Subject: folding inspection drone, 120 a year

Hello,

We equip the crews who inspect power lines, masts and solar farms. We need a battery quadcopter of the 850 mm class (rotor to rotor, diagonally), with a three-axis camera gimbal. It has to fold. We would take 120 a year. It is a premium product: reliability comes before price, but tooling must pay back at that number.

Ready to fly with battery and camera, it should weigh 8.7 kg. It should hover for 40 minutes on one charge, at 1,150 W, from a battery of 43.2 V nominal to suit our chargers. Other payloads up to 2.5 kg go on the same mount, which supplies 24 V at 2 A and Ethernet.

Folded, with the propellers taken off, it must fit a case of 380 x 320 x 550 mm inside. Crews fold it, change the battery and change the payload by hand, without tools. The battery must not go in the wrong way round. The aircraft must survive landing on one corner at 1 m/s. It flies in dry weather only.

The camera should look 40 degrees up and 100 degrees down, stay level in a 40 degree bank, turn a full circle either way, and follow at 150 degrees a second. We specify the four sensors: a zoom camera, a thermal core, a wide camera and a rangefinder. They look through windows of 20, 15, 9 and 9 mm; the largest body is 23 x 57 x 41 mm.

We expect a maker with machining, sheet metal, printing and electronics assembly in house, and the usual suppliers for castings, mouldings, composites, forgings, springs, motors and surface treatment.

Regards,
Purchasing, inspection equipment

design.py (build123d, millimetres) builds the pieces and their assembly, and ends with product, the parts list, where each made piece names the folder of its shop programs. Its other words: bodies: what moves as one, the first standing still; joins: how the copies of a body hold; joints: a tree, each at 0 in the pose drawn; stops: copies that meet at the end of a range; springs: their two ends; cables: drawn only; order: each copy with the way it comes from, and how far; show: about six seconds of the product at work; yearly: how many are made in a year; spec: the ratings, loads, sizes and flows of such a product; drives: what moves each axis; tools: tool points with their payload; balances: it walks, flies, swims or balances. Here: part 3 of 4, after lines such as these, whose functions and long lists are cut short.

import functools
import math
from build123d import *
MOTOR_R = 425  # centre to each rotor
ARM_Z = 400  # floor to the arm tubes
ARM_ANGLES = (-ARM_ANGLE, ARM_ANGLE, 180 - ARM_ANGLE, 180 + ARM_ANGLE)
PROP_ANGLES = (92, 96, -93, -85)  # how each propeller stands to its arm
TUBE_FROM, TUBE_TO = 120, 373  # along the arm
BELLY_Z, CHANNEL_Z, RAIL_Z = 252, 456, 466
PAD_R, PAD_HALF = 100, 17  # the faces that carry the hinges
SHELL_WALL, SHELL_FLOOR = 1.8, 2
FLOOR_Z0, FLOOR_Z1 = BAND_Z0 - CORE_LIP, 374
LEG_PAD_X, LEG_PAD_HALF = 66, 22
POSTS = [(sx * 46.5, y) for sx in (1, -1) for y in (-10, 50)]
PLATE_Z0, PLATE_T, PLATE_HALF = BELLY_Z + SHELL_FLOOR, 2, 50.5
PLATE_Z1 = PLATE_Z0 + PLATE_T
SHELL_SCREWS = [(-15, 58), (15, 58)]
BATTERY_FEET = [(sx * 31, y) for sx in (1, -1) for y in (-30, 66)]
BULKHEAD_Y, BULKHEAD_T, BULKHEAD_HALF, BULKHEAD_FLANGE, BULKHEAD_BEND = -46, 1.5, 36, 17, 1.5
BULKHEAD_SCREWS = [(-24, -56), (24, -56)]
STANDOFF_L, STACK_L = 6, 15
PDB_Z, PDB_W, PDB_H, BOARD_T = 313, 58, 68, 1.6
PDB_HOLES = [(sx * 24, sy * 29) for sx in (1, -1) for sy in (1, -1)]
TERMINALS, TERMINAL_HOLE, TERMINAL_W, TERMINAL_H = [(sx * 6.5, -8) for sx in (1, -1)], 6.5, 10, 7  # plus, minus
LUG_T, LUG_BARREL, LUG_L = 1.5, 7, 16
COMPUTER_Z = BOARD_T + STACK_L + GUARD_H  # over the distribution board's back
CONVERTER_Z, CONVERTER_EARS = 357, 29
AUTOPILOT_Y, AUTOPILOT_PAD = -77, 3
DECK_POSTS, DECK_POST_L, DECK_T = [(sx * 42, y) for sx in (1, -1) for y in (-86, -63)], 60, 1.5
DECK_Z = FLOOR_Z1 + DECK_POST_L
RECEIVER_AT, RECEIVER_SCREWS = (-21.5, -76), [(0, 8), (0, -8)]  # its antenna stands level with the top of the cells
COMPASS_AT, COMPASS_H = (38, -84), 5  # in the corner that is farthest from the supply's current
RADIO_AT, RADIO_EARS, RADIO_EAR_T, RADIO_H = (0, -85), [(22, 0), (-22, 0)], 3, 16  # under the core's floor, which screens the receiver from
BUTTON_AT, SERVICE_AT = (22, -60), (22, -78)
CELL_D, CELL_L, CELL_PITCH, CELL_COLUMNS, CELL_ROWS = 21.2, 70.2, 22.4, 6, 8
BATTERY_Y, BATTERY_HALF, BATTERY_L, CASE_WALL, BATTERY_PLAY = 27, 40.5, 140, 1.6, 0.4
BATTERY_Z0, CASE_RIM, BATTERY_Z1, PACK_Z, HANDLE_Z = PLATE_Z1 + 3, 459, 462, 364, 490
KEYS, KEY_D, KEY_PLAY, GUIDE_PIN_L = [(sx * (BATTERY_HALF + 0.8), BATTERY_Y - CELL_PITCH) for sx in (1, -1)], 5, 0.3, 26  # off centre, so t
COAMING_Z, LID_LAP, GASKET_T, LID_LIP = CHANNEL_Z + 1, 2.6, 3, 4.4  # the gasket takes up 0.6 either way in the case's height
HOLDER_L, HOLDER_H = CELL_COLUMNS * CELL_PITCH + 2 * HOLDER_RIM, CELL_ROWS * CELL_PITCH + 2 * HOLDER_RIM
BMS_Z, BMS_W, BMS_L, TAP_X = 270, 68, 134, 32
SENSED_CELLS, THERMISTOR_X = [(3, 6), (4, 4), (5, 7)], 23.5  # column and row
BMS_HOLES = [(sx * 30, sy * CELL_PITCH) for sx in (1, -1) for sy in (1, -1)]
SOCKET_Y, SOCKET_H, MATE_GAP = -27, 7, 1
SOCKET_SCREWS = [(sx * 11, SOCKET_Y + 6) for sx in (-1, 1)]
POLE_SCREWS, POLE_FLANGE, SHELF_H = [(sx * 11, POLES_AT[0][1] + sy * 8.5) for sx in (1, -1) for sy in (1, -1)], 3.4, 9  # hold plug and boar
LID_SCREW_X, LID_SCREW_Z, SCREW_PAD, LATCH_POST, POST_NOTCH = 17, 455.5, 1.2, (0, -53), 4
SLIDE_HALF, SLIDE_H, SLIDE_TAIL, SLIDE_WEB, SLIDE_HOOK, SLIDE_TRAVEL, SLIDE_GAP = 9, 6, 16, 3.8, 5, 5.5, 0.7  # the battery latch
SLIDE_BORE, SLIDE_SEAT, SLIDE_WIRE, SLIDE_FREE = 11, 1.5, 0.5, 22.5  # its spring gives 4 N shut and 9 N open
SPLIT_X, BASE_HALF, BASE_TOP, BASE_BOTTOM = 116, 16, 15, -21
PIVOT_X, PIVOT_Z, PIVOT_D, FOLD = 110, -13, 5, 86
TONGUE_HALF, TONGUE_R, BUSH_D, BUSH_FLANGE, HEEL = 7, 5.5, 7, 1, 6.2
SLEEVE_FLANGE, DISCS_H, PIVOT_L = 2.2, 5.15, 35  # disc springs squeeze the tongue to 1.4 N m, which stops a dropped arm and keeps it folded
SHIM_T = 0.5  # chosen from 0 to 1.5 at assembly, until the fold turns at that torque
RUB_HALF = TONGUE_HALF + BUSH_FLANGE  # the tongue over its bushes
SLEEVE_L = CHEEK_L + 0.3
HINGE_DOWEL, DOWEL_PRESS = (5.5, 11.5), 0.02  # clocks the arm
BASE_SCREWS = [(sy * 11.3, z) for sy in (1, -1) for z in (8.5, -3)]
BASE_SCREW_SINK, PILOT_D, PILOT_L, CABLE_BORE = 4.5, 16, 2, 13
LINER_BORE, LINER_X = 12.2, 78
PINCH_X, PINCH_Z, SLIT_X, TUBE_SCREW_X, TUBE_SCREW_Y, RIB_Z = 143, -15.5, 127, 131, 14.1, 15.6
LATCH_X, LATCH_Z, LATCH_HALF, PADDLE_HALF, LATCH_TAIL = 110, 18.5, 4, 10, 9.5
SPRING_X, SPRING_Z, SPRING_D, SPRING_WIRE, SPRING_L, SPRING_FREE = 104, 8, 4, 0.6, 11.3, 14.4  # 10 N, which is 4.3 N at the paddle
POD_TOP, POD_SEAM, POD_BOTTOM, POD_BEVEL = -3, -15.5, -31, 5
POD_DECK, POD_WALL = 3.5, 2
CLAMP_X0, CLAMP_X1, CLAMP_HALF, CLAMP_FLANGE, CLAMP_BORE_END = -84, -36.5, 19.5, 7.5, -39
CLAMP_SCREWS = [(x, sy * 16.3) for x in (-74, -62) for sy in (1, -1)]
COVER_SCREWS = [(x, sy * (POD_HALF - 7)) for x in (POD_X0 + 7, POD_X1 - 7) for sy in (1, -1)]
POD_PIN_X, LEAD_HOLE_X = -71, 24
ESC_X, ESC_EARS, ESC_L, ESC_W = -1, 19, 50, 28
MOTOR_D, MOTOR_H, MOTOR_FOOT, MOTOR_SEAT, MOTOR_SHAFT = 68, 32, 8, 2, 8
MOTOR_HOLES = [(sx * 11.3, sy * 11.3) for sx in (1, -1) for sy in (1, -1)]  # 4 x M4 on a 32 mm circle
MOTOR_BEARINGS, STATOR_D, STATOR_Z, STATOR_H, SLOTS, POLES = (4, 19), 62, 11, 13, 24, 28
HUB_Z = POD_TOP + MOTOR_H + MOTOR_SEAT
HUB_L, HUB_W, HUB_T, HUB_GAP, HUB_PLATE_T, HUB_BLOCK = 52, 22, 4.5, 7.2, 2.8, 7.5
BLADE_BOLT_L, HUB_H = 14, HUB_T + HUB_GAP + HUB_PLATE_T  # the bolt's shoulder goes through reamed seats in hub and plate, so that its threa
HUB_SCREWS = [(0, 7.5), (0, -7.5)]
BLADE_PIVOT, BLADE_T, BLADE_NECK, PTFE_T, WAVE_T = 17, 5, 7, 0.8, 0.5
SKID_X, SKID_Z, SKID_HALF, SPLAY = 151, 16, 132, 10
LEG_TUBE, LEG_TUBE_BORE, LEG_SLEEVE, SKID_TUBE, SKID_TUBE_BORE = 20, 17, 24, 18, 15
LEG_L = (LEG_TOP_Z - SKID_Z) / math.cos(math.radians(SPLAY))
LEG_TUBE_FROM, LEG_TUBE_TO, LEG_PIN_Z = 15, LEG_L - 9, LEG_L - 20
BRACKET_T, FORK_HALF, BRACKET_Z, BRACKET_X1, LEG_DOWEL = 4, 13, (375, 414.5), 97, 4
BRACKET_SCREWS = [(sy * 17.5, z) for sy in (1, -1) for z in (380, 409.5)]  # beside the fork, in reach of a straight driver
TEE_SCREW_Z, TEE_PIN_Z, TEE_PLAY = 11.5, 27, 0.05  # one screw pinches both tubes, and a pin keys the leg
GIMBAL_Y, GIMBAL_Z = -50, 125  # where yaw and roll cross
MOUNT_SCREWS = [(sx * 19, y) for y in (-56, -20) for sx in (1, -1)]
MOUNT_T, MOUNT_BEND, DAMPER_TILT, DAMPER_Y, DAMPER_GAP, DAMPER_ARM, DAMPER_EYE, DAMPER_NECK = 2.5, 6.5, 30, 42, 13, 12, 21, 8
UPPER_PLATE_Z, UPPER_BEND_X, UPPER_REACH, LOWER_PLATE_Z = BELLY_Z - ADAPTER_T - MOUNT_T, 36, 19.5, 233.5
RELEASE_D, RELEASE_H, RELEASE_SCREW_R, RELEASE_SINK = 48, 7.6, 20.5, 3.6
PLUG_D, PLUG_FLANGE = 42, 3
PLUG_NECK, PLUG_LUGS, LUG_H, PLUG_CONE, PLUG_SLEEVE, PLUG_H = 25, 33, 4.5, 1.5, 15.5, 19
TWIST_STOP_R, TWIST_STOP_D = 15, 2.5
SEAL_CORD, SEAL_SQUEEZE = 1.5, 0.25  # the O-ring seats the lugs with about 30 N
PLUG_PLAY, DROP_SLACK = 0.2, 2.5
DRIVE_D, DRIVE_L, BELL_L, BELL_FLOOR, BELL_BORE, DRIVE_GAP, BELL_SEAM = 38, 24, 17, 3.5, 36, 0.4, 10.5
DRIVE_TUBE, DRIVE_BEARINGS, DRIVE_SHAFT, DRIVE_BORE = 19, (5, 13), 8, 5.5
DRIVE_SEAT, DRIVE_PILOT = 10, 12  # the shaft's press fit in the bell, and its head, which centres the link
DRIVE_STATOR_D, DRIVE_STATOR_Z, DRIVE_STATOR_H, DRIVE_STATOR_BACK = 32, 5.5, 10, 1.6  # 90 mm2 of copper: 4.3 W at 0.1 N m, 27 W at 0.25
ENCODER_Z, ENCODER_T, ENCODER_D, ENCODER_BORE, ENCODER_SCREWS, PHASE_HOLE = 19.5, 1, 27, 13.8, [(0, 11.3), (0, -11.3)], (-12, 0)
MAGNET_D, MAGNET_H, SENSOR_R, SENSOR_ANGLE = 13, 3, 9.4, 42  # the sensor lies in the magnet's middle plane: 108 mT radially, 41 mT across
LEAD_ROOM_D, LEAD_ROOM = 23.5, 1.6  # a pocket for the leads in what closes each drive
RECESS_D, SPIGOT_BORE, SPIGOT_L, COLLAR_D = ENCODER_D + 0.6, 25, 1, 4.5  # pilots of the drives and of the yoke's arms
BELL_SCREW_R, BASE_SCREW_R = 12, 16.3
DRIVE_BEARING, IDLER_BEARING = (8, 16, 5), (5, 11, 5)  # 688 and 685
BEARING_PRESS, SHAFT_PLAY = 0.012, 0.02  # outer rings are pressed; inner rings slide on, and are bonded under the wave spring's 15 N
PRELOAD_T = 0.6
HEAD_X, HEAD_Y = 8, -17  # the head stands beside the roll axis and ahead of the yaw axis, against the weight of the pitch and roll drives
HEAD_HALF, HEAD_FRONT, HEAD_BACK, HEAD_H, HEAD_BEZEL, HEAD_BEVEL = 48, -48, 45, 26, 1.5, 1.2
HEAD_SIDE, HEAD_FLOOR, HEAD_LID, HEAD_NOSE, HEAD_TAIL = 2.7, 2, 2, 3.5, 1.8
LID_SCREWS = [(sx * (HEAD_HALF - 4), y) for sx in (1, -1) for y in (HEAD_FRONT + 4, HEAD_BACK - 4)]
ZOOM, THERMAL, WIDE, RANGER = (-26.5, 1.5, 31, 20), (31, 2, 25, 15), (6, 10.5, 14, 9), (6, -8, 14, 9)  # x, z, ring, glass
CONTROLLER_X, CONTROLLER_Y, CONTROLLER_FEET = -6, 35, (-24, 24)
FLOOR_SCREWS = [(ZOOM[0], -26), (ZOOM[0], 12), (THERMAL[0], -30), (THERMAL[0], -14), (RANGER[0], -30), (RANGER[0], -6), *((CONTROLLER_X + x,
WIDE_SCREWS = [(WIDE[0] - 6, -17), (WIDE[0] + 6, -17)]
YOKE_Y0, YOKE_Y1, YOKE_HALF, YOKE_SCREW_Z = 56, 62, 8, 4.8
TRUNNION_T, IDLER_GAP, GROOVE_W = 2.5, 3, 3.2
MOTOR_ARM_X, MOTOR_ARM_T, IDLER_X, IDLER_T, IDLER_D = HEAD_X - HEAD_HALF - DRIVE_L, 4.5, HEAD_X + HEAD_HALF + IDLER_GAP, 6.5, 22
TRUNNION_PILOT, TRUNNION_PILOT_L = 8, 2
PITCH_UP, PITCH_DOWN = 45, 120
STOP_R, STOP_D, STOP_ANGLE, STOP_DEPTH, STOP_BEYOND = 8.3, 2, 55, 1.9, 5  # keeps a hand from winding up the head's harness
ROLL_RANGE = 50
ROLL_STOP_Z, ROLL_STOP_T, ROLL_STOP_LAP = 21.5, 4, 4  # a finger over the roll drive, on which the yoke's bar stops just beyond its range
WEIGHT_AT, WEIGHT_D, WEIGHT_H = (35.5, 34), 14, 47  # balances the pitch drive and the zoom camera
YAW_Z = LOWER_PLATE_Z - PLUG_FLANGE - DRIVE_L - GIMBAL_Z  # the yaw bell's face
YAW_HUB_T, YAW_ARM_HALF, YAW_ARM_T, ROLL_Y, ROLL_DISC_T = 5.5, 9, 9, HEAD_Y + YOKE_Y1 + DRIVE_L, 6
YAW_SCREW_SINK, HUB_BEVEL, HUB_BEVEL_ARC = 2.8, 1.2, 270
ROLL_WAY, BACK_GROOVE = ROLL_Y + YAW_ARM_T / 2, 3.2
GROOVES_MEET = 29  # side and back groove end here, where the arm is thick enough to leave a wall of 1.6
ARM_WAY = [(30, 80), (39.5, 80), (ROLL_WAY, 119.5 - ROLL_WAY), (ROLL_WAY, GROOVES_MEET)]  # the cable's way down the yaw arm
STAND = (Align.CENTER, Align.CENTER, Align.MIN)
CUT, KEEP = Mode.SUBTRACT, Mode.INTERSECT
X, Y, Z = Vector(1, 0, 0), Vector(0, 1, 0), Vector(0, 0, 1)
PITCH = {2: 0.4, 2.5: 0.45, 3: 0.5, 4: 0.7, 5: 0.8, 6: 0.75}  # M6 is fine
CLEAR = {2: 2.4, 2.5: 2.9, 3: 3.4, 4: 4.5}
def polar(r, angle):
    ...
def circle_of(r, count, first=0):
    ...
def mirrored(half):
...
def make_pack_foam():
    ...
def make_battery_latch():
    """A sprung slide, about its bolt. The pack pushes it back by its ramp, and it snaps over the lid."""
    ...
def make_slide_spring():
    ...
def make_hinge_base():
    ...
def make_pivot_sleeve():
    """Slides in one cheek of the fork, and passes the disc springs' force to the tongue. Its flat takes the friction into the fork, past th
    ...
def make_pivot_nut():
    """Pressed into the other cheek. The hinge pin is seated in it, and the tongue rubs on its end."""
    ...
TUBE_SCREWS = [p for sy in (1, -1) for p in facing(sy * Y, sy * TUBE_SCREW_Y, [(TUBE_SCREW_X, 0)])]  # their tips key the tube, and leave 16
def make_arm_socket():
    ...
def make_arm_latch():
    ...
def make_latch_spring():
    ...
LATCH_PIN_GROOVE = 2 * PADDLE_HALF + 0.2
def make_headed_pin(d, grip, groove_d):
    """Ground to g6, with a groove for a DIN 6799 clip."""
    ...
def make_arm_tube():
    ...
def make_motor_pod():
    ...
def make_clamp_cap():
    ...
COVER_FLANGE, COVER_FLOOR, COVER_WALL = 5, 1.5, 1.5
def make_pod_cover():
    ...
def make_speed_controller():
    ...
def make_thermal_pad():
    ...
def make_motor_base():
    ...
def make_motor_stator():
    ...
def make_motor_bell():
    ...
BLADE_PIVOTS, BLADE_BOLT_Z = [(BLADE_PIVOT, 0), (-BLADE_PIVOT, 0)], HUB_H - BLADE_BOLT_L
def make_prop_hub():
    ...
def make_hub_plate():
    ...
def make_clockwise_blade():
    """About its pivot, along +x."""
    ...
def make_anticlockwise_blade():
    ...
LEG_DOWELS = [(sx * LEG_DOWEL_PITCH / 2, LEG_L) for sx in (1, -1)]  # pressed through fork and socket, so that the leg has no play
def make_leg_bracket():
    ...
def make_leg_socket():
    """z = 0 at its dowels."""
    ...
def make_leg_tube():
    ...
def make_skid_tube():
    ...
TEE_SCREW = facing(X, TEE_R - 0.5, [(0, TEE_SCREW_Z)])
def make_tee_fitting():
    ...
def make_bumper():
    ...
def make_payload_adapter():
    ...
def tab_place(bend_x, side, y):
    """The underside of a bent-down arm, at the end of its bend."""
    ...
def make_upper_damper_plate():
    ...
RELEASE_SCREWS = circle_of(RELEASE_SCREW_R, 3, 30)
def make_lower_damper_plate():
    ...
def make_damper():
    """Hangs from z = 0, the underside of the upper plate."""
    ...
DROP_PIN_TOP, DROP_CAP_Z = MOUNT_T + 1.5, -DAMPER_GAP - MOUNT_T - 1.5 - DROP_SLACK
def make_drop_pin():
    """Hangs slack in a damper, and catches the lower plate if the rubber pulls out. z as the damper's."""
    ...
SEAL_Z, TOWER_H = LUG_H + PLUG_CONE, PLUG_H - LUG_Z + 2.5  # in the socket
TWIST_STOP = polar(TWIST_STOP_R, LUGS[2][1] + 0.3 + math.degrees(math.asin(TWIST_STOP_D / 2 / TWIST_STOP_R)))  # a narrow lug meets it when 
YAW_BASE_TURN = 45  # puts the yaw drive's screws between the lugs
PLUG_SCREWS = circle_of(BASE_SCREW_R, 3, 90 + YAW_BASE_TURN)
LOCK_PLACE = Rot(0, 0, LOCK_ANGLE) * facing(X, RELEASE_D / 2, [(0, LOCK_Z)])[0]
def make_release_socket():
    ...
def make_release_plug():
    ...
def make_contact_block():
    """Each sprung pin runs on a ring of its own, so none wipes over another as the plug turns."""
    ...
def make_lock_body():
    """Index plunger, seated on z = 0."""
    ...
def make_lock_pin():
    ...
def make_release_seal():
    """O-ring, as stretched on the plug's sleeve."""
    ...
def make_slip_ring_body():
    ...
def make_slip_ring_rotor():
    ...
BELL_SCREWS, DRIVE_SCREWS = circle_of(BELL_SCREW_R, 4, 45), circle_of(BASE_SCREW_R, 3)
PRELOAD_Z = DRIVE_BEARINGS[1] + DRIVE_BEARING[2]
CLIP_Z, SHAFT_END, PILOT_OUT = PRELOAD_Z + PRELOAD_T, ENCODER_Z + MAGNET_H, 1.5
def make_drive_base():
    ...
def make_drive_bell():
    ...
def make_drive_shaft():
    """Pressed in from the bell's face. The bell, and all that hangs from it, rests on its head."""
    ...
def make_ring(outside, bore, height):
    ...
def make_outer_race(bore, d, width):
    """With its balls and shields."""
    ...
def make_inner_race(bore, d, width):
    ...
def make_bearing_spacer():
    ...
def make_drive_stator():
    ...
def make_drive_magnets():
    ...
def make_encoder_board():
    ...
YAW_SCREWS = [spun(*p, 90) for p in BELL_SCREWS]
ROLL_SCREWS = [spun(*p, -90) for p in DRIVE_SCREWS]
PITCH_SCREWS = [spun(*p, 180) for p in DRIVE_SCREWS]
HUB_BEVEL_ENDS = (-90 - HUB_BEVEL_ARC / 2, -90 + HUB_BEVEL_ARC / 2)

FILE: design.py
def make_yaw_arm():
    r, under, back, knee = DRIVE_D / 2, YAW_Z - YAW_HUB_T, ROLL_Y + ROLL_DISC_T, ROLL_Y + YAW_ARM_T
    rim, bevel = r + 0.4, HUB_BEVEL + 0.4
    stop, (cos, sin) = HEAD_Y + YOKE_Y1 - ROLL_STOP_LAP, polar(1, ROLL_RANGE + STOP_BEYOND)
    stop_half, stop_top = (ROLL_STOP_Z * cos - YOKE_HALF) / sin, ROLL_STOP_Z + ROLL_STOP_T
    with BuildPart() as arm:
        prism(outline([(37, under, 5.2), (ROLL_Y, under + 37 - ROLL_Y, 5.2), (ROLL_Y, r - 4), (back, r - 4), (back, 25, 5.2), (knee, 30, 5.2), (knee, YAW_Z + 45 - knee, 5), (41, YAW_Z + 4, 8),
                       (26, YAW_Z + 4, 4), (r + 2, YAW_Z, 5.2), (r - 4, YAW_Z), (r - 4, under)]), X, -YAW_ARM_HALF, YAW_ARM_HALF)
        prism(disc_on_bar(DRIVE_D, -YAW_ARM_HALF, YAW_ARM_HALF, 0, r + 2, 4.2), Z, under, YAW_Z)
        prism(disc_on_bar(DRIVE_D, -YAW_ARM_HALF, YAW_ARM_HALF, 0, r + 2, 4.2), Y, ROLL_Y, back)
        prism(outline([(stop, ROLL_STOP_Z), (ROLL_Y, ROLL_STOP_Z, 2.1), (ROLL_Y, r), (back, r), (back, stop_top + 2.5), (ROLL_Y, stop_top + 2.5), (ROLL_Y, stop_top, 2.1), (stop, stop_top)]), X, -stop_half, stop_half)
        revolve(Rot(0, 0, HUB_BEVEL_ENDS[0]) * (Plane.XZ * outline([(rim - bevel, under), (rim, under), (rim, under + bevel)])), Axis.Z, HUB_BEVEL_ARC, mode=CUT)
        with Locations(*[(*polar(rim, angle), under) for angle in HUB_BEVEL_ENDS]):
            Cone(bevel, 0, bevel, align=STAND, mode=CUT)  # the bevel runs out before the arm
        prism(groove(ARM_WAY, GROOVE_W + 0.2), X, -YAW_ARM_HALF, 2, CUT)
        prism(groove([(0, 0), (0, ARM_WAY[0][0] + 3)], GROOVE_W + 1), Z, under + 1.5, YAW_Z + 4, CUT)
        holes(facing(Z, YAW_Z, [(0, 0)]), DRIVE_PILOT, YAW_HUB_T - 1.5, lead=0.3)
        holes(facing(-Z, under, YAW_SCREWS), CLEAR[2], YAW_HUB_T)
        holes(facing(-Z, under, YAW_SCREWS), 4.3, YAW_SCREW_SINK)
        prism(groove([(0, 0), (0, GROOVES_MEET)], GROOVE_W + 1), Y, back - BACK_GROOVE, knee, CUT)
        holes(facing(-Y, ROLL_Y, [(0, 0)]), LEAD_ROOM_D, LEAD_ROOM)
        holes(facing(Y, back, [(0, 0)]), 8, ROLL_DISC_T)
        countersunk(facing(Y, back, ROLL_SCREWS), 2, ROLL_DISC_T)
    return arm.part


def yoke_screws(side, x):
    return facing(side * X, x, [((YOKE_Y0 + YOKE_Y1) / 2, sz * YOKE_SCREW_Z) for sz in (1, -1)])


def make_yoke_bar():
    with BuildPart() as bar:
        prism(disc_on_bar(DRIVE_D, MOTOR_ARM_X, IDLER_X, -YOKE_HALF, YOKE_HALF, 4.2), Y, YOKE_Y0, YOKE_Y1)
        prism(groove([(0, 0), (MOTOR_ARM_X - 3, 0)], GROOVE_W), Y, YOKE_Y0, YOKE_Y0 + 3.5, CUT)
        holes(facing(Y, YOKE_Y1, [(0, 0)]), DRIVE_PILOT, YOKE_Y1 - YOKE_Y0, lead=0.3)
        holes(facing(-Y, YOKE_Y0, BELL_SCREWS), CLEAR[2], YOKE_Y1 - YOKE_Y0)
        holes(facing(-Y, YOKE_Y0, BELL_SCREWS), 4.3, 3.3)
        ends = yoke_screws(-1, MOTOR_ARM_X) + yoke_screws(1, IDLER_X)
        tapped(ends, 2.5, 8.5)
        holes(ends, COLLAR_D, SPIGOT_L + 0.3)
    return bar.part


def make_motor_arm():
    outside = MOTOR_ARM_X - MOTOR_ARM_T
    with BuildPart() as arm:
        prism(disc_on_bar(DRIVE_D, 0, YOKE_Y1, -YOKE_HALF, YOKE_HALF, 4.2), X, outside, MOTOR_ARM_X)
        centre = facing(X, MOTOR_ARM_X, [(0, 0)])
        bosses(centre, RECESS_D - 0.03, SPIGOT_L)
        bosses(centre, SPIGOT_BORE, SPIGOT_L, CUT)
        holes(centre, LEAD_ROOM_D, LEAD_ROOM)
        bosses(yoke_screws(1, MOTOR_ARM_X), COLLAR_D - 0.03, SPIGOT_L)
        prism(groove([(0, 0), (YOKE_Y0 + 2, 0)], GROOVE_W), X, MOTOR_ARM_X - 3.5, MOTOR_ARM_X + SPIGOT_L, CUT)
        countersunk(facing(-X, outside, PITCH_SCREWS), 2, MOTOR_ARM_T)
        countersunk(yoke_screws(-1, outside), 2.5, MOTOR_ARM_T + SPIGOT_L)
    return arm.part

def stop_track():
    with BuildSketch() as track:
        with BuildLine() as way:
            CenterArc((0, 0), STOP_R, STOP_ANGLE - PITCH_UP - STOP_BEYOND, PITCH_UP + PITCH_DOWN + 2 * STOP_BEYOND)
        SlotArc(way.edge(), STOP_D + 0.4)
    return track.sketch


def make_idler_arm():
    with BuildPart() as arm:
        prism(disc_on_bar(IDLER_D, 0, YOKE_Y1, -YOKE_HALF, YOKE_HALF, 6), X, IDLER_X, IDLER_X + IDLER_T)
        holes(facing(-X, IDLER_X, [(0, 0)]), IDLER_BEARING[1] - BEARING_PRESS, IDLER_BEARING[2], lead=0.3)
        holes(facing(-X, IDLER_X, [(0, 0)]), 8, 5.5)
        prism(stop_track(), X, IDLER_X, IDLER_X + STOP_DEPTH, CUT)
        bosses(yoke_screws(-1, IDLER_X), COLLAR_D - 0.03, SPIGOT_L)
        countersunk(yoke_screws(1, IDLER_X + IDLER_T), 2.5, IDLER_T + SPIGOT_L)
    return arm.part


SIDE_SCREWS = [(0, BELL_SCREW_R), (0, -BELL_SCREW_R)]


def make_trunnion():
    collar, seat = IDLER_GAP, (IDLER_BEARING[0] - 0.02) / 2
    with BuildPart() as trunnion:
        prism(outline(mirrored([(4, -BELL_SCREW_R - 4.5, 3), (9, 0, 12), (4, BELL_SCREW_R + 4.5, 3)])), Z, 0, TRUNNION_T)
        turned([(0, TRUNNION_T), (3.4, TRUNNION_T), (3.4, collar), (seat, collar), (seat, collar + 4.7), (seat - 0.3, collar + 5), (0, collar + 5)])
        bosses(facing(Z, TRUNNION_T, [polar(STOP_R, STOP_ANGLE)]), STOP_D, collar - TRUNNION_T + STOP_DEPTH - 0.4)
        bosses(facing(-Z, 0, [(0, 0)]), TRUNNION_PILOT - 0.02, TRUNNION_PILOT_L)
        countersunk(facing(Z, TRUNNION_T, SIDE_SCREWS), 2.5, TRUNNION_T)
    return trunnion.part


BEZEL_Y, FLOOR_LEVEL = HEAD_FRONT - HEAD_BEZEL, HEAD_FLOOR - HEAD_H
WINDOWS = (ZOOM, THERMAL, WIDE, RANGER)


def head_outline():
    return outline(mirrored([(HEAD_HALF, HEAD_FRONT, 2), (HEAD_HALF, HEAD_BACK, 4)]))


def window_steps(rim, glass):
    """Diameter and depth of the rings that lead down to a glass; the large ones have two."""
    return [(rim - 2, 1.5), (glass + 4, 2.5)] if rim - glass > 6 else [(rim - 2, 2)]


def make_camera_housing():
    top = HEAD_H - HEAD_LID
    with BuildPart() as housing:
        prism(head_outline(), Z, -HEAD_H, top)
        chamfer(housing.faces().sort_by(Axis.Z)[0].edges(), HEAD_BEVEL)
        prism(outline([(-45, 21.5, 8), (-45, -18.5, 14), (13, -18.5, 8), (20, -13, 8), (45, -13, 13), (45, 21.5, 12)]), Y, BEZEL_Y, HEAD_FRONT)
        prism(outline(mirrored([(HEAD_HALF - HEAD_SIDE, HEAD_FRONT + HEAD_NOSE, 8), (HEAD_HALF - HEAD_SIDE, HEAD_BACK - HEAD_TAIL, 11)])), Z, FLOOR_LEVEL, top, CUT)
        for x, z, rim, glass in WINDOWS:
            place = facing(-Y, BEZEL_Y, [(x, z)])
            for d, depth in window_steps(rim, glass):
                holes(place, d, depth)
            holes(place, rim - 2, 1, lead=1)
            holes(place, glass + 0.1, 3.5)
            holes(place, glass - 2, HEAD_BEZEL + HEAD_NOSE + 2)
        holes(facing(-X, -HEAD_HALF, [(0, 0)]), DRIVE_PILOT, HEAD_SIDE, lead=0.3)
        holes(facing(-X, -HEAD_HALF, SIDE_SCREWS), CLEAR[2], HEAD_SIDE)
        holes(facing(X, HEAD_HALF, [(0, 0)]), TRUNNION_PILOT, HEAD_SIDE, lead=0.3)
        holes(facing(X, HEAD_HALF, SIDE_SCREWS), 2.5, HEAD_SIDE)
        countersunk(facing(-Z, -HEAD_H, FLOOR_SCREWS), 2, HEAD_FLOOR)
        countersunk(facing(-Z, -HEAD_H, [WEIGHT_AT]), 2.5, HEAD_FLOOR)
        tapped(facing(Z, top, LID_SCREWS), 2, 5.5)
    return housing.part


def make_camera_lid():
    with BuildPart() as lid:
        prism(head_outline(), Z, 0, HEAD_LID)
        chamfer(lid.faces().sort_by(Axis.Z)[-1].edges(), HEAD_BEVEL)
        countersunk(facing(Z, HEAD_LID, LID_SCREWS), 2, HEAD_LID)
    return lid.part


def make_balance_weight():
    r = WEIGHT_D / 2
    with BuildPart() as weight:
        turned([(0, 0), (r - 0.5, 0), (r, 0.5), (r, WEIGHT_H - 0.5), (r - 0.5, WEIGHT_H), (0, WEIGHT_H)])
        tapped(facing(-Z, 0, [(0, 0)]), 2.5, 6)
    return weight.part


def make_window(d):
    """Plane on both faces."""
    with BuildPart() as window:
        Cylinder(d / 2, 1.5, align=STAND)
    return window.part


def make_camera_module(window, half, y0, y1, z0, z1, feet=(), barrel=0):
    """A bought camera: its body, its lens in a barrel behind the window, and tapped holes in its foot."""
    x, z, _, glass = window
    r = glass / 2 - 1.3
    with BuildPart() as lens:
        turned([(0, 0), (r, 0), (r / 2, 1.2, r), (0, 1.2)])
    with BuildPart() as module:
        block(x - half, x + half, y0, y1, z0, z1, 1.5)
        bosses(facing(-Y, y0, [(x, z)]), barrel or glass + 3, y0 - HEAD_FRONT - HEAD_NOSE - 0.6)
        holes(facing(-Y, HEAD_FRONT + HEAD_NOSE, [(x, z)]), glass - 2, 2)
        with Locations(*facing(-Y, HEAD_FRONT + HEAD_NOSE + 2, [(x, z)])):
            add(lens.part)
        if feet:
            holes(facing(-Z, z0, feet), 2, 5)
    return module.part


RANGER_TOP = 0


def make_rangefinder():
    with BuildPart() as ranger:
        add(make_camera_module(RANGER, 11, -38, 2, FLOOR_LEVEL, RANGER_TOP, FLOOR_SCREWS[4:6]))
        holes(facing(Z, RANGER_TOP, WIDE_SCREWS), 2, 5)
    return ranger.part


def make_wide_camera():
    with BuildPart() as camera:
        add(make_camera_module(WIDE, 9, -38, -22, RANGER_TOP, 20))
        block(WIDE[0] - 9, WIDE[0] + 9, -25, -13, RANGER_TOP, RANGER_TOP + 2)
        holes(facing(Z, RANGER_TOP + 2, WIDE_SCREWS), CLEAR[2], 2)
    return camera.part


def make_gimbal_controller():
    with BuildPart() as controller:
        block(-33, 33, -7, 7, 0, 6, 1)
        for y in (-6, 4.4):  # motor drivers with the inertial sensor; video encoder
            block(-33, 33, y, y + BOARD_T, 6, 42)
        block(-24, 24, -4.4, 4.4, 12, 34)
        holes(facing(-Z, 0, [(x, 0) for x in CONTROLLER_FEET]), 2, 5)
    return controller.part


# Standard parts

def hexagon(flats):
    return outline(circle_of(flats / math.sqrt(3), 6))


@functools.cache
def make_screw(kind, d, length):
    cap, button = {2: 3.8, 2.5: 4.5, 3: 5.5, 4: 7}, {2.5: 4.7, 3: 5.7, 4: 7.6, 5: 9.5}
    tip = [(0, -length), (0.38 * d, -length), (d / 2, 0.12 * d - length)]
    with BuildPart() as screw:
        if kind == "ISO4762":
            top = d
            turned([*tip, (d / 2, 0), (cap[d] / 2, 0), (cap[d] / 2, 0.9 * d), (0.45 * cap[d], d), (0, d)])
        elif kind == "ISO7380":
            top = 0.55 * d
            turned([*tip, (d / 2, 0), (button[d] / 2, 0), (button[d] / 2, 0.08 * d), (0.72 * d, 0.4 * d), (0.42 * d, top), (0, top)])
        elif kind == "ISO10642":
            top = 0
            turned([*tip, (d / 2, -0.62 * d), (1.12 * d, 0), (0, 0)])
        else:
            top = 0.83 * d
            turned([(0, -length), (0.1 * d, -length), (d / 2, 0.8 * d - length), (d / 2, 0), (0.95 * d, 0), (0.95 * d, 0.48 * d), (0.62 * d, top), (0, top)])
        prism(hexagon(0.62 * d), Z, top - 0.4 * d, top, CUT)
    return screw.part


def make_shoulder_bolt(length, thread):
    """z = 0 at the shoulder's end."""
    r, top = (4 - 0.03) / 2, length + 2
    with BuildPart() as bolt:
        turned([(0, -thread), (1.5, -thread), (1.5, 0), (r, 0), (r, length), (3.5, length), (3.5, top - 0.4), (3.1, top), (0, top)])
        prism(hexagon(2), Z, top - 1.5, top, CUT)
    return bolt.part


def make_hinge_pin():
    """Shoulder screw; z = 0 under its head."""
    r = (PIVOT_D - 0.01) / 2
    with BuildPart() as pin:
        turned([(0, -PIVOT_L - 8), (1.6, -PIVOT_L - 8), (2, -PIVOT_L - 7.6), (2, -PIVOT_L), (r - 0.1, -PIVOT_L), (r, 0.1 - PIVOT_L), (r, 0), (4.5, 0), (4.5, 3.6), (4.1, 4), (0, 4)])
        prism(hexagon(2.5), Z, 2, 4, CUT)
    return pin.part


def make_disc_springs():
    """Two packs of five nested discs, rim to rim, as fitted."""
    middle, cone = DISCS_H / 2, 0.07
    with BuildPart() as discs:
        turned([(2.6, 0), (5, cone), (5, DISCS_H - cone), (2.6, DISCS_H), (2.6, middle + cone), (4.6, middle), (2.6, middle - cone)])
    return discs.part


def make_dowel(d, length):
    with BuildPart() as dowel:
        turned([(0, 0), (0.4 * d, 0), (d / 2, d / 10), (d / 2, length - d / 10), (0.4 * d, length), (0, length)])
    return dowel.part


def make_forming_screw(length):
    """Countersunk, for plastics."""
    with BuildPart() as screw:
        turned([(0, -length), (1.1, -length), (1.5, 0.8 - length), (1.5, -1.3), (2.8, 0), (0, 0)])
        prism(hexagon(2), Z, -1, 0, CUT)
    return screw.part


def make_nut(flats, d, height):
    with BuildPart() as nut:
        prism(hexagon(flats), Z, 0, height)
        holes(facing(Z, height, [(0, 0)]), d, height)
    return nut.part


def make_lock_nut():
    """M3, with a nylon insert."""
    with BuildPart() as nut:
        prism(hexagon(5.5), Z, 0, 2.4)
        turned([(1.5, 2.4), (2.6, 2.4), (2.6, 3.6), (2.2, 4), (1.5, 4)])
        holes(facing(Z, 4, [(0, 0)]), 3, 4)
    return nut.part


def make_clinch_nut():
    with BuildPart() as nut:
        turned([(1.5, -0.9), (2.1, -0.9), (2.1, 0), (3.15, 0), (3.15, 1.5), (1.5, 1.5)])
    return nut.part


def make_standoff(length):
    with BuildPart() as standoff:
        prism(hexagon(5.5), Z, 0, length)
        bosses(facing(-Z, 0, [(0, 0)]), 3, 6)
        holes(facing(Z, length, [(0, 0)]), 3, 6)
    return standoff.part


def make_spring_pin(length):
    """ISO 8752, 3 mm, as fitted."""
    with BuildPart() as pin:
        turned([(0.9, 0), (1.2, 0), (1.5, 0.6), (1.5, length - 0.6), (1.2, length), (0.9, length)])
        block(0, 1.5, -0.18, 0.18, 0, length, mode=CUT)
    return pin.part


def make_clip(outside, groove_d, thick, mouth):
    """Lobes and plier eyes are left off"""
    with BuildPart() as clip:
        ring(outside, groove_d, 0, thick)
        block(0, outside, -mouth / 2, mouth / 2, 0, thick, mode=CUT)
    return clip.part


def make_hinge_bush():
    with BuildPart() as bush:
        turned([(2.51, -4), (3.2, -4), (3.5, -3.5), (3.5, 0), (5.5, 0), (5.5, BUSH_FLANGE), (2.51, BUSH_FLANGE)])
    return bush.part


def make_foot():
    with BuildPart() as foot:
        turned([(0, 0), (5, 0), (4.5, -3), (0, -3)])
    return foot.part


# Places

ARMS = [Pos(0, 0, ARM_Z) * Rot(0, 0, angle) for angle in ARM_ANGLES]
PIN_SIDES = (1, -1, 1, -1)  # the pins go in from the leg's side
PIVOTS, FAR_PIVOTS = ([arm * Location(Plane((PIVOT_X, s * far * RUB_HALF, PIVOT_Z), x_dir=Z, z_dir=s * far * Y)) for arm, s in zip(ARMS, PIN_SIDES)] for far in (1, -1))
LATCH_PIN_HEADS = [arm * facing(s * Y, s * PADDLE_HALF, [(LATCH_X, LATCH_Z)])[0] for arm, s in zip(ARMS, PIN_SIDES)]
PODS = [arm * Pos(MOTOR_R, 0, 0) for arm in ARMS]
MOTORS = [pod * Pos(0, 0, POD_TOP) for pod in PODS]
BELLS = [motor * Rot(0, 0, angle) for motor, angle in zip(MOTORS, PROP_ANGLES)]
HUBS = [bell * Pos(0, 0, HUB_Z - POD_TOP) for bell in BELLS]
ROOTS = [hub * Rot(0, 0, angle) * Pos(BLADE_PIVOT, 0, HUB_T) for hub in HUBS for angle in (0, 180)]
BLADES = [root * Pos(0, 0, PTFE_T + BLADE_T / 2) for root in ROOTS]
SIDES = [Rot(0, 0, 0), Rot(0, 0, 180)]
LEGS = [side * Pos(SKID_X, 0, SKID_Z) * Rot(0, -SPLAY, 0) for side in SIDES]
PACK = Pos(0, BATTERY_Y, PACK_Z)
PDB = Pos(0, BULKHEAD_Y - STANDOFF_L, PDB_Z) * Rot(90, 0, 0)
BMS = Pos(0, BATTERY_Y, BMS_Z + BOARD_T) * Rot(0, 180, 0)
SLIDE = Pos(*LATCH_POST, CHANNEL_Z)
SLIDE_SPRING = SLIDE * facing(-Y, SLIDE_BORE - SLIDE_TAIL, [(0, SLIDE_H / 2)])[0]
THERMISTORS = [PACK * Pos(4 - THERMISTOR_X, CELL_YS[column], CELL_ZS[row]) * Rot(135, 0, 0) * Pos(0, 0, CELL_D / 2) for column, row in SENSED_CELLS]
GIMBAL = Pos(0, GIMBAL_Y, GIMBAL_Z)
YOKE = GIMBAL * Pos(0, HEAD_Y, 0)
HEAD = YOKE * Pos(HEAD_X, 0, 0)
UPPER_PLATE, LOWER_PLATE = Pos(0, GIMBAL_Y, UPPER_PLATE_Z), Pos(0, GIMBAL_Y, LOWER_PLATE_Z)
DAMPERS = [UPPER_PLATE * tab_place(UPPER_BEND_X, side, y) * Pos(UPPER_REACH, 0, 0) for side in (1, -1) for y in (DAMPER_Y, -DAMPER_Y)]
RELEASE, PLUG = LOWER_PLATE * Pos(0, 0, MOUNT_T), LOWER_PLATE * Pos(0, 0, -PLUG_FLANGE)
DRIVES = [frame * Location(Plane(at, x_dir=across, z_dir=axis))
          for frame, at, across, axis in ((GIMBAL, (0, 0, YAW_Z), polar(1, 90 + YAW_BASE_TURN), Z), (YOKE, (0, YOKE_Y1, 0), -Z, Y), (HEAD, (-HEAD_HALF, 0, 0), -Y, -X))]
DRIVE_BELLS = [DRIVES[0] * Rot(0, 0, -YAW_BASE_TURN), DRIVES[1], DRIVES[2] * Rot(0, 0, 45)]
CELLS = [(column, row) for column in range(CELL_COLUMNS) for row in range(CELL_ROWS)]


def put(shape, frames, places=(Location(),)):
    """A copy at each place in each frame."""
    return [frame * place * shape for frame in (frames if isinstance(frames, list) else [frames]) for place in places]


def up(*heights):
    return [Pos(0, 0, z) for z in heights]


if __name__ == "__main__":
    cap, button, flat, tapping = (functools.partial(make_screw, kind) for kind in ("ISO4762", "ISO7380", "ISO10642", "TAPPING"))
    assembly = Compound(children=[
        make_core(),  # Core-1
        make_lower_shell(),  # Lower shell-1
        make_upper_cover(),  # Upper cover-1
        *put(make_lower_post(), facing(Z, PLATE_Z1, POSTS)),  # Lower post
        *put(make_upper_post(), facing(Z, FLOOR_Z1, POSTS + [LATCH_POST])),  # Upper post
        *put(make_lock_nut(), facing(-Z, FLOOR_Z0, [LATCH_POST])),  # Post nut
        Pos(0, 0, PLATE_Z0) * make_belly_plate(),  # Belly plate-1
        make_bulkhead(),  # Bulkhead-1
        *put(make_guide_pin(), facing(Z, PLATE_Z1, KEYS)),  # Guide pin
        *put(button(3, 8), facing(-Z, PLATE_Z0, POSTS + KEYS)),  # Belly screw
        *put(button(3, 10), facing(Z, RAIL_Z - 8, POSTS)),  # Cover screw
        *put(button(3, 6), facing(-Z, BELLY_Z, SHELL_SCREWS)),  # Shell screw
        *put(button(3, 8), facing(Z, FLOOR_Z1, BULKHEAD_SCREWS)),  # Bulkhead screw
        *put(make_clinch_nut(), facing(Z, PLATE_Z1, SHELL_SCREWS + MOUNT_SCREWS[2:]) + facing(Z, PLATE_Z1 + BULKHEAD_T, MOUNT_SCREWS[:2]) + facing(-Z, FLOOR_Z0 - BULKHEAD_T, BULKHEAD_SCREWS)),  # Clinch nut
        *put(make_ring(4.2, 3, STANDOFF_L), facing(-Y, BULKHEAD_Y, BULKHEAD_STANDOFFS)),  # Clinch standoff
        *put(make_foot(), facing(-Z, PLATE_Z1, BATTERY_FEET)),  # Battery rest
        Pos(0, SOCKET_Y, PLATE_Z1) * make_battery_socket(),  # Battery socket-1
        *put(button(3, 6), facing(-Z, PLATE_Z0, SOCKET_SCREWS)),  # Socket screw
        PDB * make_distribution_board(),  # Distribution board-1
        *put(make_arm_plug(), PDB, PLUG_PLACES),  # Arm plug
        *put(make_power_terminal(), PDB, facing(Z, BOARD_T, TERMINALS)),  # Power terminal
        *put(make_cable_lug(), PDB, facing(Z, BOARD_T + TERMINAL_H, TERMINALS)),  # Cable lug
        *put(button(5, 8), PDB, facing(Z, BOARD_T + TERMINAL_H + LUG_T, TERMINALS)),  # Terminal screw
        *put(make_standoff(STACK_L), PDB, facing(Z, BOARD_T, PDB_HOLES)),  # Stack standoff
        PDB * Pos(0, 0, BOARD_T + STACK_L) * make_terminal_guard(),  # Terminal guard-1
        PDB * Pos(0, 0, COMPUTER_Z) * make_computer(),  # Computer-1
        *put(button(3, 10), PDB, facing(Z, COMPUTER_Z + BOARD_T, PDB_HOLES)),  # Computer screw
        *put(button(3, 6), PDB, facing(Z, BOARD_T, [(sx * CONVERTER_EARS, CONVERTER_Z - PDB_Z) for sx in (1, -1)])),  # Board screw
        PDB * Pos(0, CONVERTER_Z - PDB_Z, 0) * make_converter(),  # Converter-1
        Pos(0, AUTOPILOT_Y, FLOOR_Z1) * make_autopilot_pad(),  # Autopilot pad-1
        Pos(0, AUTOPILOT_Y, FLOOR_Z1 + AUTOPILOT_PAD) * make_autopilot(),  # Autopilot-1
        *put(make_standoff(DECK_POST_L), facing(Z, FLOOR_Z1, DECK_POSTS)),  # Deck standoff
        Pos(0, 0, DECK_Z) * make_avionics_deck(),  # Avionics deck-1
        Pos(*RECEIVER_AT, DECK_Z + DECK_T) * make_satellite_receiver(),  # Satellite receiver-1
        Pos(*COMPASS_AT, CHANNEL_Z - SHELL_FLOOR) * make_compass(),  # Compass-1
        Pos(*RADIO_AT, FLOOR_Z0) * make_radio(),  # Radio-1
        *put(button(3, 6), facing(-Z, FLOOR_Z0 - RADIO_EAR_T, RADIO_SCREWS)),  # Radio screw
        *put(make_antenna(), ANTENNAS),  # Antenna
        *put(button(3, 6), facing(Z, DECK_Z + DECK_T, DECK_POSTS) + facing(-Z, DECK_Z, DECK_SCREWS)),  # Deck screw
        Pos(*BUTTON_AT, CHANNEL_Z) * make_arming_button(),  # Arming button-1
        Pos(*SERVICE_AT, CHANNEL_Z) * make_service_port(),  # Service port-1
        *put(make_nut(14, 12, 2), facing(Z, CHANNEL_Z - SHELL_FLOOR - 2, [BUTTON_AT, SERVICE_AT])),  # Button nut
        SLIDE * make_battery_latch(),  # Battery latch-1
        SLIDE_SPRING * make_slide_spring(),  # Slide spring-1
        Pos(*LATCH_POST, CHANNEL_Z - SHELL_FLOOR) * make_shoulder_bolt(6, 4),  # Latch bolt-1
        make_battery_case(),  # Battery case-1
        make_battery_lid(),  # Battery lid-1
        Pos(0, 0, CASE_RIM - GASKET_T) * make_lid_gasket(),  # Lid gasket-1
        *put(make_forming_screw(10), LID_PLACES),  # Battery screw
        *put(make_pack_foam(), PACK, facing(Z, HOLDER_H / 2, [(26, 0), (-26, 0)])),  # Pack foam
        PACK * make_terminal_holder(),  # Terminal holder-1
        PACK * make_link_holder(),  # Link holder-1
        *put(make_cell(), PACK, [Pos(0, CELL_YS[column], CELL_ZS[row]) * Rot(0, 90 if (column + row // 4) % 2 else -90, 0) for column, row in CELLS]),  # Cell
        *put(make_thermistor(), THERMISTORS),  # Thermistor
        *put(make_wide_bus(), PACK, facing(X, CELL_L / 2, WIDE_BUSES)),  # Wide bus
        *put(make_long_bus(), PACK, facing(-X, -CELL_L / 2, [(y, 0) for y in CELL_YS])),  # Long bus
        *put(make_terminal_bus(), PACK, [Pos(CELL_L / 2, y, TAB_Z) for y in END_BUSES]),  # Terminal bus
        BMS * make_management_board(),  # Management board-1
        Pos(0, SOCKET_Y, PLATE_Z1 + SOCKET_H + MATE_GAP) * make_battery_plug(),  # Battery plug-1
        *put(tapping(2.2, 6.5), BMS, facing(Z, BOARD_T, BMS_HOLES)),  # Pack screw
        *put(tapping(2.2, 9.5), BMS, facing(Z, BOARD_T + POLE_FLANGE, POLE_HOLES)),  # Pole screw
        *put(make_hinge_base(), ARMS),  # Hinge base
        *put(cap(4, 20), ARMS, facing(X, SPLIT_X - BASE_SCREW_SINK, BASE_SCREWS)),  # Hinge screw
        *put(make_dowel(3, 8), ARMS, facing(X, PAD_R - 4, [HINGE_DOWEL])),  # Hinge dowel
        *put(make_pivot_sleeve(), PIVOTS),  # Pivot sleeve
        *put(make_ring(10, PIVOT_D + 0.06, SHIM_T), PIVOTS, up(SLEEVE_L + SLEEVE_FLANGE)),  # Hinge shim
        *put(make_disc_springs(), PIVOTS, up(SLEEVE_L + SLEEVE_FLANGE + SHIM_T)),  # Disc springs
        *put(make_hinge_pin(), PIVOTS, up(SLEEVE_L + SLEEVE_FLANGE + SHIM_T + DISCS_H)),  # Hinge pin
        *put(make_pivot_nut(), FAR_PIVOTS),  # Pivot nut
        *put(make_hinge_bush(), ARMS, [p for sy in (1, -1) for p in facing(sy * Y, sy * TONGUE_HALF, [(PIVOT_X, PIVOT_Z)])]),  # Hinge bush
        *put(make_ring(CABLE_BORE - 0.04, LINER_BORE, SPLIT_X - LINER_X - 0.3), ARMS, facing(X, LINER_X, [(0, 0)])),  # Hinge cable bush
        *put(make_ring(CABLE_BORE - 0.04, LINER_BORE, TUBE_FROM - SPLIT_X), ARMS, facing(X, SPLIT_X, [(0, 0)])),  # Socket cable bush
        *put(make_arm_latch(), ARMS),  # Arm latch
        *put(make_headed_pin(3, LATCH_PIN_GROOVE, 2.3), LATCH_PIN_HEADS),  # Latch pin
        *put(make_clip(6, 2.3, 0.6, 1.9), LATCH_PIN_HEADS, up(-LATCH_PIN_GROOVE - 0.62)),  # Latch clip
        *put(make_latch_spring(), ARMS, facing(Z, SPRING_Z, [(SPRING_X, 0)])),  # Latch spring
        *put(make_arm_socket(), ARMS),  # Arm socket
        *put(cap(3, 14), ARMS, facing(Y, TONGUE_HALF, [(PINCH_X, PINCH_Z)])),  # Pinch screw
        *put(button(3, 6), ARMS, TUBE_SCREWS),  # Tube screw
        *put(make_arm_tube(), ARMS, facing(X, TUBE_FROM, [(0, 0)])),  # Arm tube
        *put(make_motor_pod(), PODS),  # Motor pod
        *put(make_spring_pin(6), PODS, facing(Z, -15.5, [(POD_PIN_X, 0)])),  # Pod pin
        *put(make_clamp_cap(), PODS),  # Clamp cap
        *put(cap(3, 14), PODS, facing(Z, CLAMP_FLANGE, CLAMP_SCREWS)),  # Clamp screw
        *put(make_pod_cover(), PODS),  # Pod cover
        *put(cap(2.5, 10), PODS, facing(-Z, POD_SEAM - COVER_FLANGE, COVER_SCREWS)),  # Pod screw
        *put(make_speed_controller(), PODS, [Pos(ESC_X, 0, 0)]),  # Speed controller
        *put(cap(2, 6), PODS, facing(-Z, POD_SEAM - 1.5, [(ESC_X, sy * ESC_EARS) for sy in (1, -1)])),  # Controller screw
        *put(make_thermal_pad(), PODS, [Pos(ESC_X, 0, POD_BOTTOM + COVER_FLOOR)]),  # Thermal pad
        *put(make_motor_base(), MOTORS),  # Motor base
        *put(make_motor_stator(), MOTORS),  # Motor stator
        *put(make_ring(19, MOTOR_SHAFT, 6), MOTORS, up(*MOTOR_BEARINGS)),  # Motor bearing
        *put(make_motor_bell(), BELLS),  # Motor bell
        *put(button(4, 8), MOTORS, facing(-Z, -POD_DECK, MOTOR_HOLES)),  # Motor screw
        *put(make_prop_hub(), HUBS),  # Prop hub

        *put(make_hub_plate(), HUBS, up(HUB_T + HUB_GAP)),  # Hub plate
        *put(button(3, 20), HUBS, facing(Z, HUB_H, HUB_SCREWS)),  # Hub screw
        *put(make_anticlockwise_blade(), BLADES[0:2] + BLADES[4:6]),  # Anticlockwise blade
        *put(make_clockwise_blade(), BLADES[2:4] + BLADES[6:8]),  # Clockwise blade
        *put(make_shoulder_bolt(BLADE_BOLT_L, 5), HUBS, facing(-Z, HUB_H, BLADE_PIVOTS)),  # Shoulder bolt
        *put(make_lock_nut(), HUBS, facing(Z, HUB_H, BLADE_PIVOTS)),  # Blade nut
        *put(make_ring(9, 4.3, PTFE_T), ROOTS, up(0, PTFE_T + BLADE_T)),  # Blade washer
        *put(make_ring(9, 4.3, WAVE_T), ROOTS, up(2 * PTFE_T + BLADE_T)),  # Wave washer
        *put(make_leg_bracket(), SIDES),  # Leg bracket
        *put(button(4, 10), SIDES, facing(X, LEG_PAD_X + BRACKET_T, BRACKET_SCREWS)),  # Bracket screw
        *put(make_leg_socket(), LEGS, up(LEG_L)),  # Leg socket
        *put(make_dowel(LEG_DOWEL, 2 * FORK_HALF), LEGS, facing(Y, -FORK_HALF, LEG_DOWELS)),  # Leg dowel
        *put(make_spring_pin(LEG_SLEEVE), LEGS, facing(Y, -LEG_SLEEVE / 2, [(0, LEG_PIN_Z)]) + facing(X, -LEG_SLEEVE / 2, [(0, TEE_PIN_Z)])),  # Leg pin
        *put(make_leg_tube(), LEGS, up(LEG_TUBE_FROM)),  # Leg tube
        *put(make_tee_fitting(), LEGS),  # Tee fitting
        *put(cap(3, 20), LEGS, TEE_SCREW),  # Tee screw
        *put(make_skid_tube(), LEGS, facing(Y, 1 - SKID_HALF, [(0, 0)])),  # Skid tube
        *put(make_bumper(), LEGS, [p for sy in (1, -1) for p in facing(-sy * Y, sy * SKID_HALF, [(0, 0)])]),  # Bumper
        Pos(0, 0, BELLY_Z) * make_payload_adapter(),  # Payload adapter-1
        UPPER_PLATE * make_upper_damper_plate(),  # Upper damper plate-1
        *put(flat(3, 16), facing(-Z, UPPER_PLATE_Z + 0.09, MOUNT_SCREWS[:2])),  # Front mount screw
        *put(button(3, 12), facing(-Z, UPPER_PLATE_Z, MOUNT_SCREWS[2:])),  # Rear mount screw
        *put(make_damper(), DAMPERS),  # Damper
        *put(make_drop_pin(), DAMPERS),  # Drop pin
        *put(make_ring(10, 2.3, 1.2), DAMPERS, up(DROP_CAP_Z - 1.2)),  # Drop cap
        LOWER_PLATE * make_lower_damper_plate(),  # Lower damper plate-1
        RELEASE * make_release_socket(),  # Release socket-1
        *put(cap(2, 6), RELEASE, facing(Z, RELEASE_H - RELEASE_SINK, RELEASE_SCREWS)),  # Release screw
        RELEASE * Pos(*TWIST_STOP, RELEASE_H - 6) * make_dowel(TWIST_STOP_D, 6),  # Twist stop-1
        PLUG * Pos(0, 0, PLUG_H) * make_contact_block(),  # Contact block-1
        RELEASE * LOCK_PLACE * make_lock_body(),  # Lock body-1
        RELEASE * LOCK_PLACE * make_lock_pin(),  # Lock pin-1
        RELEASE * Pos(0, 0, SEAL_Z + (SEAL_CORD - SEAL_SQUEEZE) / 2) * make_release_seal(),  # Release seal-1
        PLUG * make_release_plug(),  # Release plug-1
        *put(flat(2, 8), PLUG, facing(Z, PLUG_FLANGE - PLUG_PLAY - 0.06, PLUG_SCREWS)),  # Plug screw
        PLUG * make_slip_ring_body(),  # Slip ring body-1
        PLUG * make_slip_ring_rotor(),  # Slip ring rotor-1
        *put(make_drive_base(), DRIVES),  # Drive base
        *put(make_ring(2.46, 1.8, ENCODER_Z - BELL_L - DRIVE_GAP), DRIVES, [Pos(*PHASE_HOLE, BELL_L + DRIVE_GAP)]),  # Phase cable bush
        *put(make_drive_stator(), DRIVES),  # Drive stator
        *put(make_outer_race(*DRIVE_BEARING), DRIVES, up(*DRIVE_BEARINGS)),  # Drive bearing outer
        *put(make_inner_race(*DRIVE_BEARING), DRIVES, up(*DRIVE_BEARINGS)),  # Drive bearing inner
        *put(make_bearing_spacer(), DRIVES, up(DRIVE_BEARINGS[0] + 5)),  # Bearing spacer
        *put(make_drive_bell(), DRIVE_BELLS),  # Drive bell
        *put(make_drive_magnets(), DRIVES, up(DRIVE_STATOR_Z - 0.5)),  # Drive magnets
        *put(make_drive_shaft(), DRIVES),  # Drive shaft
        *put(make_ring(10.5, DRIVE_SHAFT + 0.1, PRELOAD_T), DRIVES, up(PRELOAD_Z)),  # Preload washer
        *put(make_clip(11, 7.6, 0.8, 2), DRIVES, up(CLIP_Z)),  # Shaft circlip
        *put(make_ring(MAGNET_D, DRIVE_SHAFT + 0.04, MAGNET_H), DRIVES, up(SHAFT_END - MAGNET_H)),  # Encoder magnet
        *put(make_encoder_board(), DRIVES, up(ENCODER_Z)),  # Encoder board
        *put(cap(2, 3), DRIVES, facing(Z, ENCODER_Z + ENCODER_T, ENCODER_SCREWS)),  # Encoder screw
        GIMBAL * make_yaw_arm(),  # Yaw arm-1
        *put(cap(2, 6), GIMBAL, facing(-Z, YAW_Z - YAW_HUB_T + YAW_SCREW_SINK, YAW_SCREWS)),  # Yaw screw
        *put(flat(2, 10), YOKE, facing(Y, YOKE_Y1 + DRIVE_L + ROLL_DISC_T - 0.06, ROLL_SCREWS) + facing(-X, MOTOR_ARM_X - MOTOR_ARM_T + 0.06, PITCH_SCREWS)),  # Drive screw
        YOKE * make_yoke_bar(),  # Yoke bar-1
        YOKE * make_motor_arm(),  # Motor arm-1
        YOKE * make_idler_arm(),  # Idler arm-1
        *put(cap(2, 6), YOKE, facing(-Y, YOKE_Y0 + 3.3, BELL_SCREWS) + facing(X, HEAD_X - HEAD_HALF + HEAD_SIDE, SIDE_SCREWS)),  # Bell screw
        *put(flat(2.5, 12), YOKE, yoke_screws(-1, MOTOR_ARM_X - MOTOR_ARM_T + 0.08)[:2] + yoke_screws(1, IDLER_X + IDLER_T - 0.08)),  # Yoke screw
        *put(make_outer_race(*IDLER_BEARING), YOKE, facing(X, IDLER_X, [(0, 0)])),  # Idler bearing outer
        *put(make_inner_race(*IDLER_BEARING), YOKE, facing(X, IDLER_X, [(0, 0)])),  # Idler bearing inner
        *put(make_trunnion(), HEAD, facing(X, HEAD_HALF, [(0, 0)])),  # Trunnion
        *put(flat(2.5, 6), HEAD, facing(X, HEAD_HALF + TRUNNION_T - 0.08, SIDE_SCREWS)),  # Trunnion screw
        HEAD * make_camera_housing(),  # Camera housing-1
        HEAD * Pos(0, 0, HEAD_H - HEAD_LID) * make_camera_lid(),  # Camera lid-1
        *put(flat(2, 6), HEAD, facing(-Z, 0.06 - HEAD_H, FLOOR_SCREWS) + facing(Z, HEAD_H - 0.06, LID_SCREWS)),  # Head screw
        *put(make_window(ZOOM[3]), HEAD, facing(-Y, BEZEL_Y + 3.5, [ZOOM[:2]])),  # Zoom window
        *put(make_window(THERMAL[3]), HEAD, facing(-Y, BEZEL_Y + 3.5, [THERMAL[:2]])),  # Thermal window
        *put(make_window(WIDE[3]), HEAD, facing(-Y, BEZEL_Y + 3.5, [WIDE[:2], RANGER[:2]])),  # Small window
        HEAD * make_camera_module(ZOOM, 11.5, -35, 22, FLOOR_LEVEL, 17, FLOOR_SCREWS[0:2], 22),  # Zoom camera-1
        HEAD * make_camera_module(THERMAL, 11, -35, 0, FLOOR_LEVEL, 14, FLOOR_SCREWS[2:4], 15),  # Thermal camera-1
        HEAD * make_rangefinder(),  # Rangefinder-1
        HEAD * make_wide_camera(),  # Wide camera-1
        *put(cap(2, 6), HEAD, facing(Z, RANGER_TOP + 2, WIDE_SCREWS)),  # Wide camera screw
        HEAD * Pos(*WEIGHT_AT, FLOOR_LEVEL) * make_balance_weight(),  # Balance weight-1
        HEAD * facing(-Z, 0.08 - HEAD_H, [WEIGHT_AT])[0] * flat(2.5, 6),  # Weight screw-1
        HEAD * Pos(CONTROLLER_X, CONTROLLER_Y, FLOOR_LEVEL) * make_gimbal_controller(),  # Gimbal controller-1
    ])

ALLOY, STRONG_ALLOY, SHEET_ALLOY, NYLON = "aluminium 6061-T6", "aluminium 7075-T6", "aluminium 5052-H32", "PA12"
BLUE, BLACK, SHELL_BLACK, CARBON, GUNMETAL = "#1d4e86 anodised", "#1c1c1e anodised", "#262628 plastic", "#1f1f21 plastic", "#303033 anodised"
MOTOR = "brushless outrunner motor 6213, 185 KV, 50 V 55 A, shaft 8"
GIMBAL_MOTOR = "frameless gimbal motor 32 x 10, outer rotor, 24 V, 7 ohms a phase, 0.1 N m at 0.45 A, 0.25 N m at 1.13 A"
SLIP_RING = "capsule slip ring 12.5 x 20, 12 ways, 2 A, with five concentric contact rings on its face"
INDEX_PLUNGER = "index plunger M6x0.75, pin 3, travel 3.5, knob 14, 4 to 10 N, no rest position"
BATTERY_CONNECTOR = "blind-mate battery connector, 2 power poles 8 mm, 150 A, 250 A peak, and 4 signal pins, floating 1 mm"


def made(name, material, finish):
    return name, {"folder": name.lower().replace(" ", "_"), "material": material, "finish": finish}


def unit(name, bought, material, finish, grams, **more):
    return name, {"bought": bought, "material": material, "finish": finish, "grams": grams, **more}


def threads(d, points, z0, z1, male=False, pitch=None):
    return [{"male": male, "d": d, "pitch": pitch or PITCH[d], "from": [x, y, z0], "to": [x, y, z1]} for x, y in points]


def copies(name, count, group=0):
    """The copies of a piece in the n-th group of that many."""
    return [f"{name}-{group * count + k + 1}" for k in range(count)]


def each(group, **counts):
    return [copy for name, count in counts.items() for copy in copies(name.replace("_", " "), count, group)]


def point(frame, *xyz):
    return [round(v, 3) for v in (frame * Pos(*xyz)).position]


def way(frame, *xyz):
    return [round(v, 6) for v in (frame * Pos(*xyz)).position - frame.position]


SCREWS = {"ISO7380 M3x6": ("Shell screw", "Socket screw", "Board screw", "Deck screw", "Radio screw", "Tube screw"), "ISO7380 M3x8": ("Belly screw", "Bulkhead screw"), "ISO7380 M3x10": ("Cover screw", "Computer screw"),
          "ISO7380 M3x12": ("Rear mount screw",), "ISO10642 M3x16": ("Front mount screw",), "ISO7380 M3x20": ("Hub screw",), "ISO7380 M4x8": ("Motor screw",),
          "ISO7380 M4x10": ("Bracket screw",), "ISO7380 M5x8": ("Terminal screw",), "ISO4762 M4x20": ("Hinge screw",), "ISO4762 M3x14": ("Pinch screw", "Clamp screw"), "ISO4762 M3x20": ("Tee screw",), "ISO4762 M2.5x10": ("Pod screw",),
          "ISO4762 M2x3": ("Encoder screw",), "ISO4762 M2x6": ("Controller screw", "Release screw", "Bell screw", "Wide camera screw", "Yaw screw"), "ISO10642 M2x10": ("Drive screw",),
          "ISO10642 M2x6": ("Head screw",), "ISO10642 M2x8": ("Plug screw",), "ISO10642 M2.5x6": ("Trunnion screw", "Weight screw"), "ISO10642 M2.5x12": ("Yoke screw",),
          "TAPPING 2.2x6.5": ("Pack screw",), "TAPPING 2.2x9.5": ("Pole screw",), "DIN6799 2.3": ("Latch clip",), "DIN137 M4": ("Wave washer",), "ISO10511 M3": ("Post nut", "Blade nut"),
          "ISO2338 2.5x6": ("Twist stop",), "ISO2338 3x8": ("Hinge dowel",)}
STANDARD = {"CLINCH M3": ("Clinch nut",), "STANDOFF M3x6": ("Clinch standoff",), "FOOT 10x3": ("Battery rest",),
            "BEARING 688": ("Drive bearing outer", "Drive bearing inner"), "BEARING 685": ("Idler bearing outer", "Idler bearing inner")}
STUD = threads(3, [(0, 0)], -0.75, -6, male=True)

pieces = dict([
    *(made(name, ALLOY, BLUE) for name in ("Core", "Motor pod", "Clamp cap", "Pod cover")),
    *(made(name, STRONG_ALLOY, BLACK) for name in ("Leg bracket", "Leg socket")),
    *(made(name, ALLOY, BLACK) for name in ("Payload adapter", "Release socket", "Release plug", "Drive base", "Drive bell", "Yaw arm", "Yoke bar", "Motor arm", "Idler arm",
                                            "Upper damper plate", "Lower damper plate")),
    *(made(name, STRONG_ALLOY, BLACK) for name in ("Battery latch", "Hinge base", "Arm socket", "Arm latch", "Prop hub", "Hub plate", "Trunnion", "Tee fitting")),
    made("Camera housing", ALLOY, GUNMETAL), made("Camera lid", SHEET_ALLOY, GUNMETAL), made("Balance weight", "brass C360", "brass"),
    *(made(name, ALLOY, "aluminium") for name in ("Lower post", "Upper post", "Guide pin", "Bearing spacer")),
    *(made(name, SHEET_ALLOY, BLACK) for name in ("Belly plate", "Bulkhead", "Avionics deck")),
    *(made(name, NYLON, SHELL_BLACK) for name in ("Lower shell", "Upper cover", "Battery case", "Battery lid", "Terminal holder", "Link holder", "Terminal guard")),
    *(made(name, "copper", "copper") for name in ("Wide bus", "Long bus", "Terminal bus")),
    *(made(name, "FR4", "green") for name in ("Distribution board", "Management board", "Encoder board")),
    made("Drive shaft", "stainless steel 303", "stainless steel"), *(made(name, "stainless steel 303", "blackened steel") for name in ("Pivot sleeve", "Pivot nut")),
    *(made(name, "stainless steel 304", "stainless steel") for name in ("Latch spring", "Slide spring")),
    made("Bumper", "rubber EPDM", "black rubber"), *(made(name, "foam", "black foam") for name in ("Pack foam", "Lid gasket")),
    *((name, {"bought": bought, "finish": "blackened steel"}) for bought, names in SCREWS.items() for name in names),
    *((name, {"bought": bought}) for bought, names in STANDARD.items() for name in names),
    *(unit(name, f"slotted spring pin ISO 8752 3 x {length}, heavy duty, 6.32 kN", "spring steel", "blackened steel", round(0.033 * length, 2), flexible=True) for name, length in (("Pod pin", 6), ("Leg pin", 24))),
    unit("Battery screw", "countersunk thread-forming screw for plastics 3 x 10", "steel", "blackened steel", 0.5, threads=threads(3, [(0, 0)], -1.3, -10, male=True, pitch=-1.3)),
    unit("Arm tube", "carbon fibre tube 25 x 22 x 253, cross-drilled", "carbon fibre", CARBON, 43),
    unit("Leg tube", "carbon fibre tube 20 x 17 x 361, cross-drilled", "carbon fibre", CARBON, 48),
    unit("Skid tube", "carbon fibre tube 18 x 15 x 262", "carbon fibre", CARBON, 31),
    unit("Clockwise blade", "folding carbon propeller blade 21.5 x 6.5 inch, clockwise", "carbon fibre", "#18181a plastic", 28),
    unit("Anticlockwise blade", "folding carbon propeller blade 21.5 x 6.5 inch, anticlockwise", "carbon fibre", "#18181a plastic", 28),
    unit("Motor base", MOTOR, "aluminium 7075", GUNMETAL, 48, threads=threads(4, MOTOR_HOLES, 0, 6)),
    unit("Motor stator", MOTOR, "copper on silicon steel", "copper", 176),
    unit("Motor bearing", MOTOR, "bearing steel", "steel", 7),
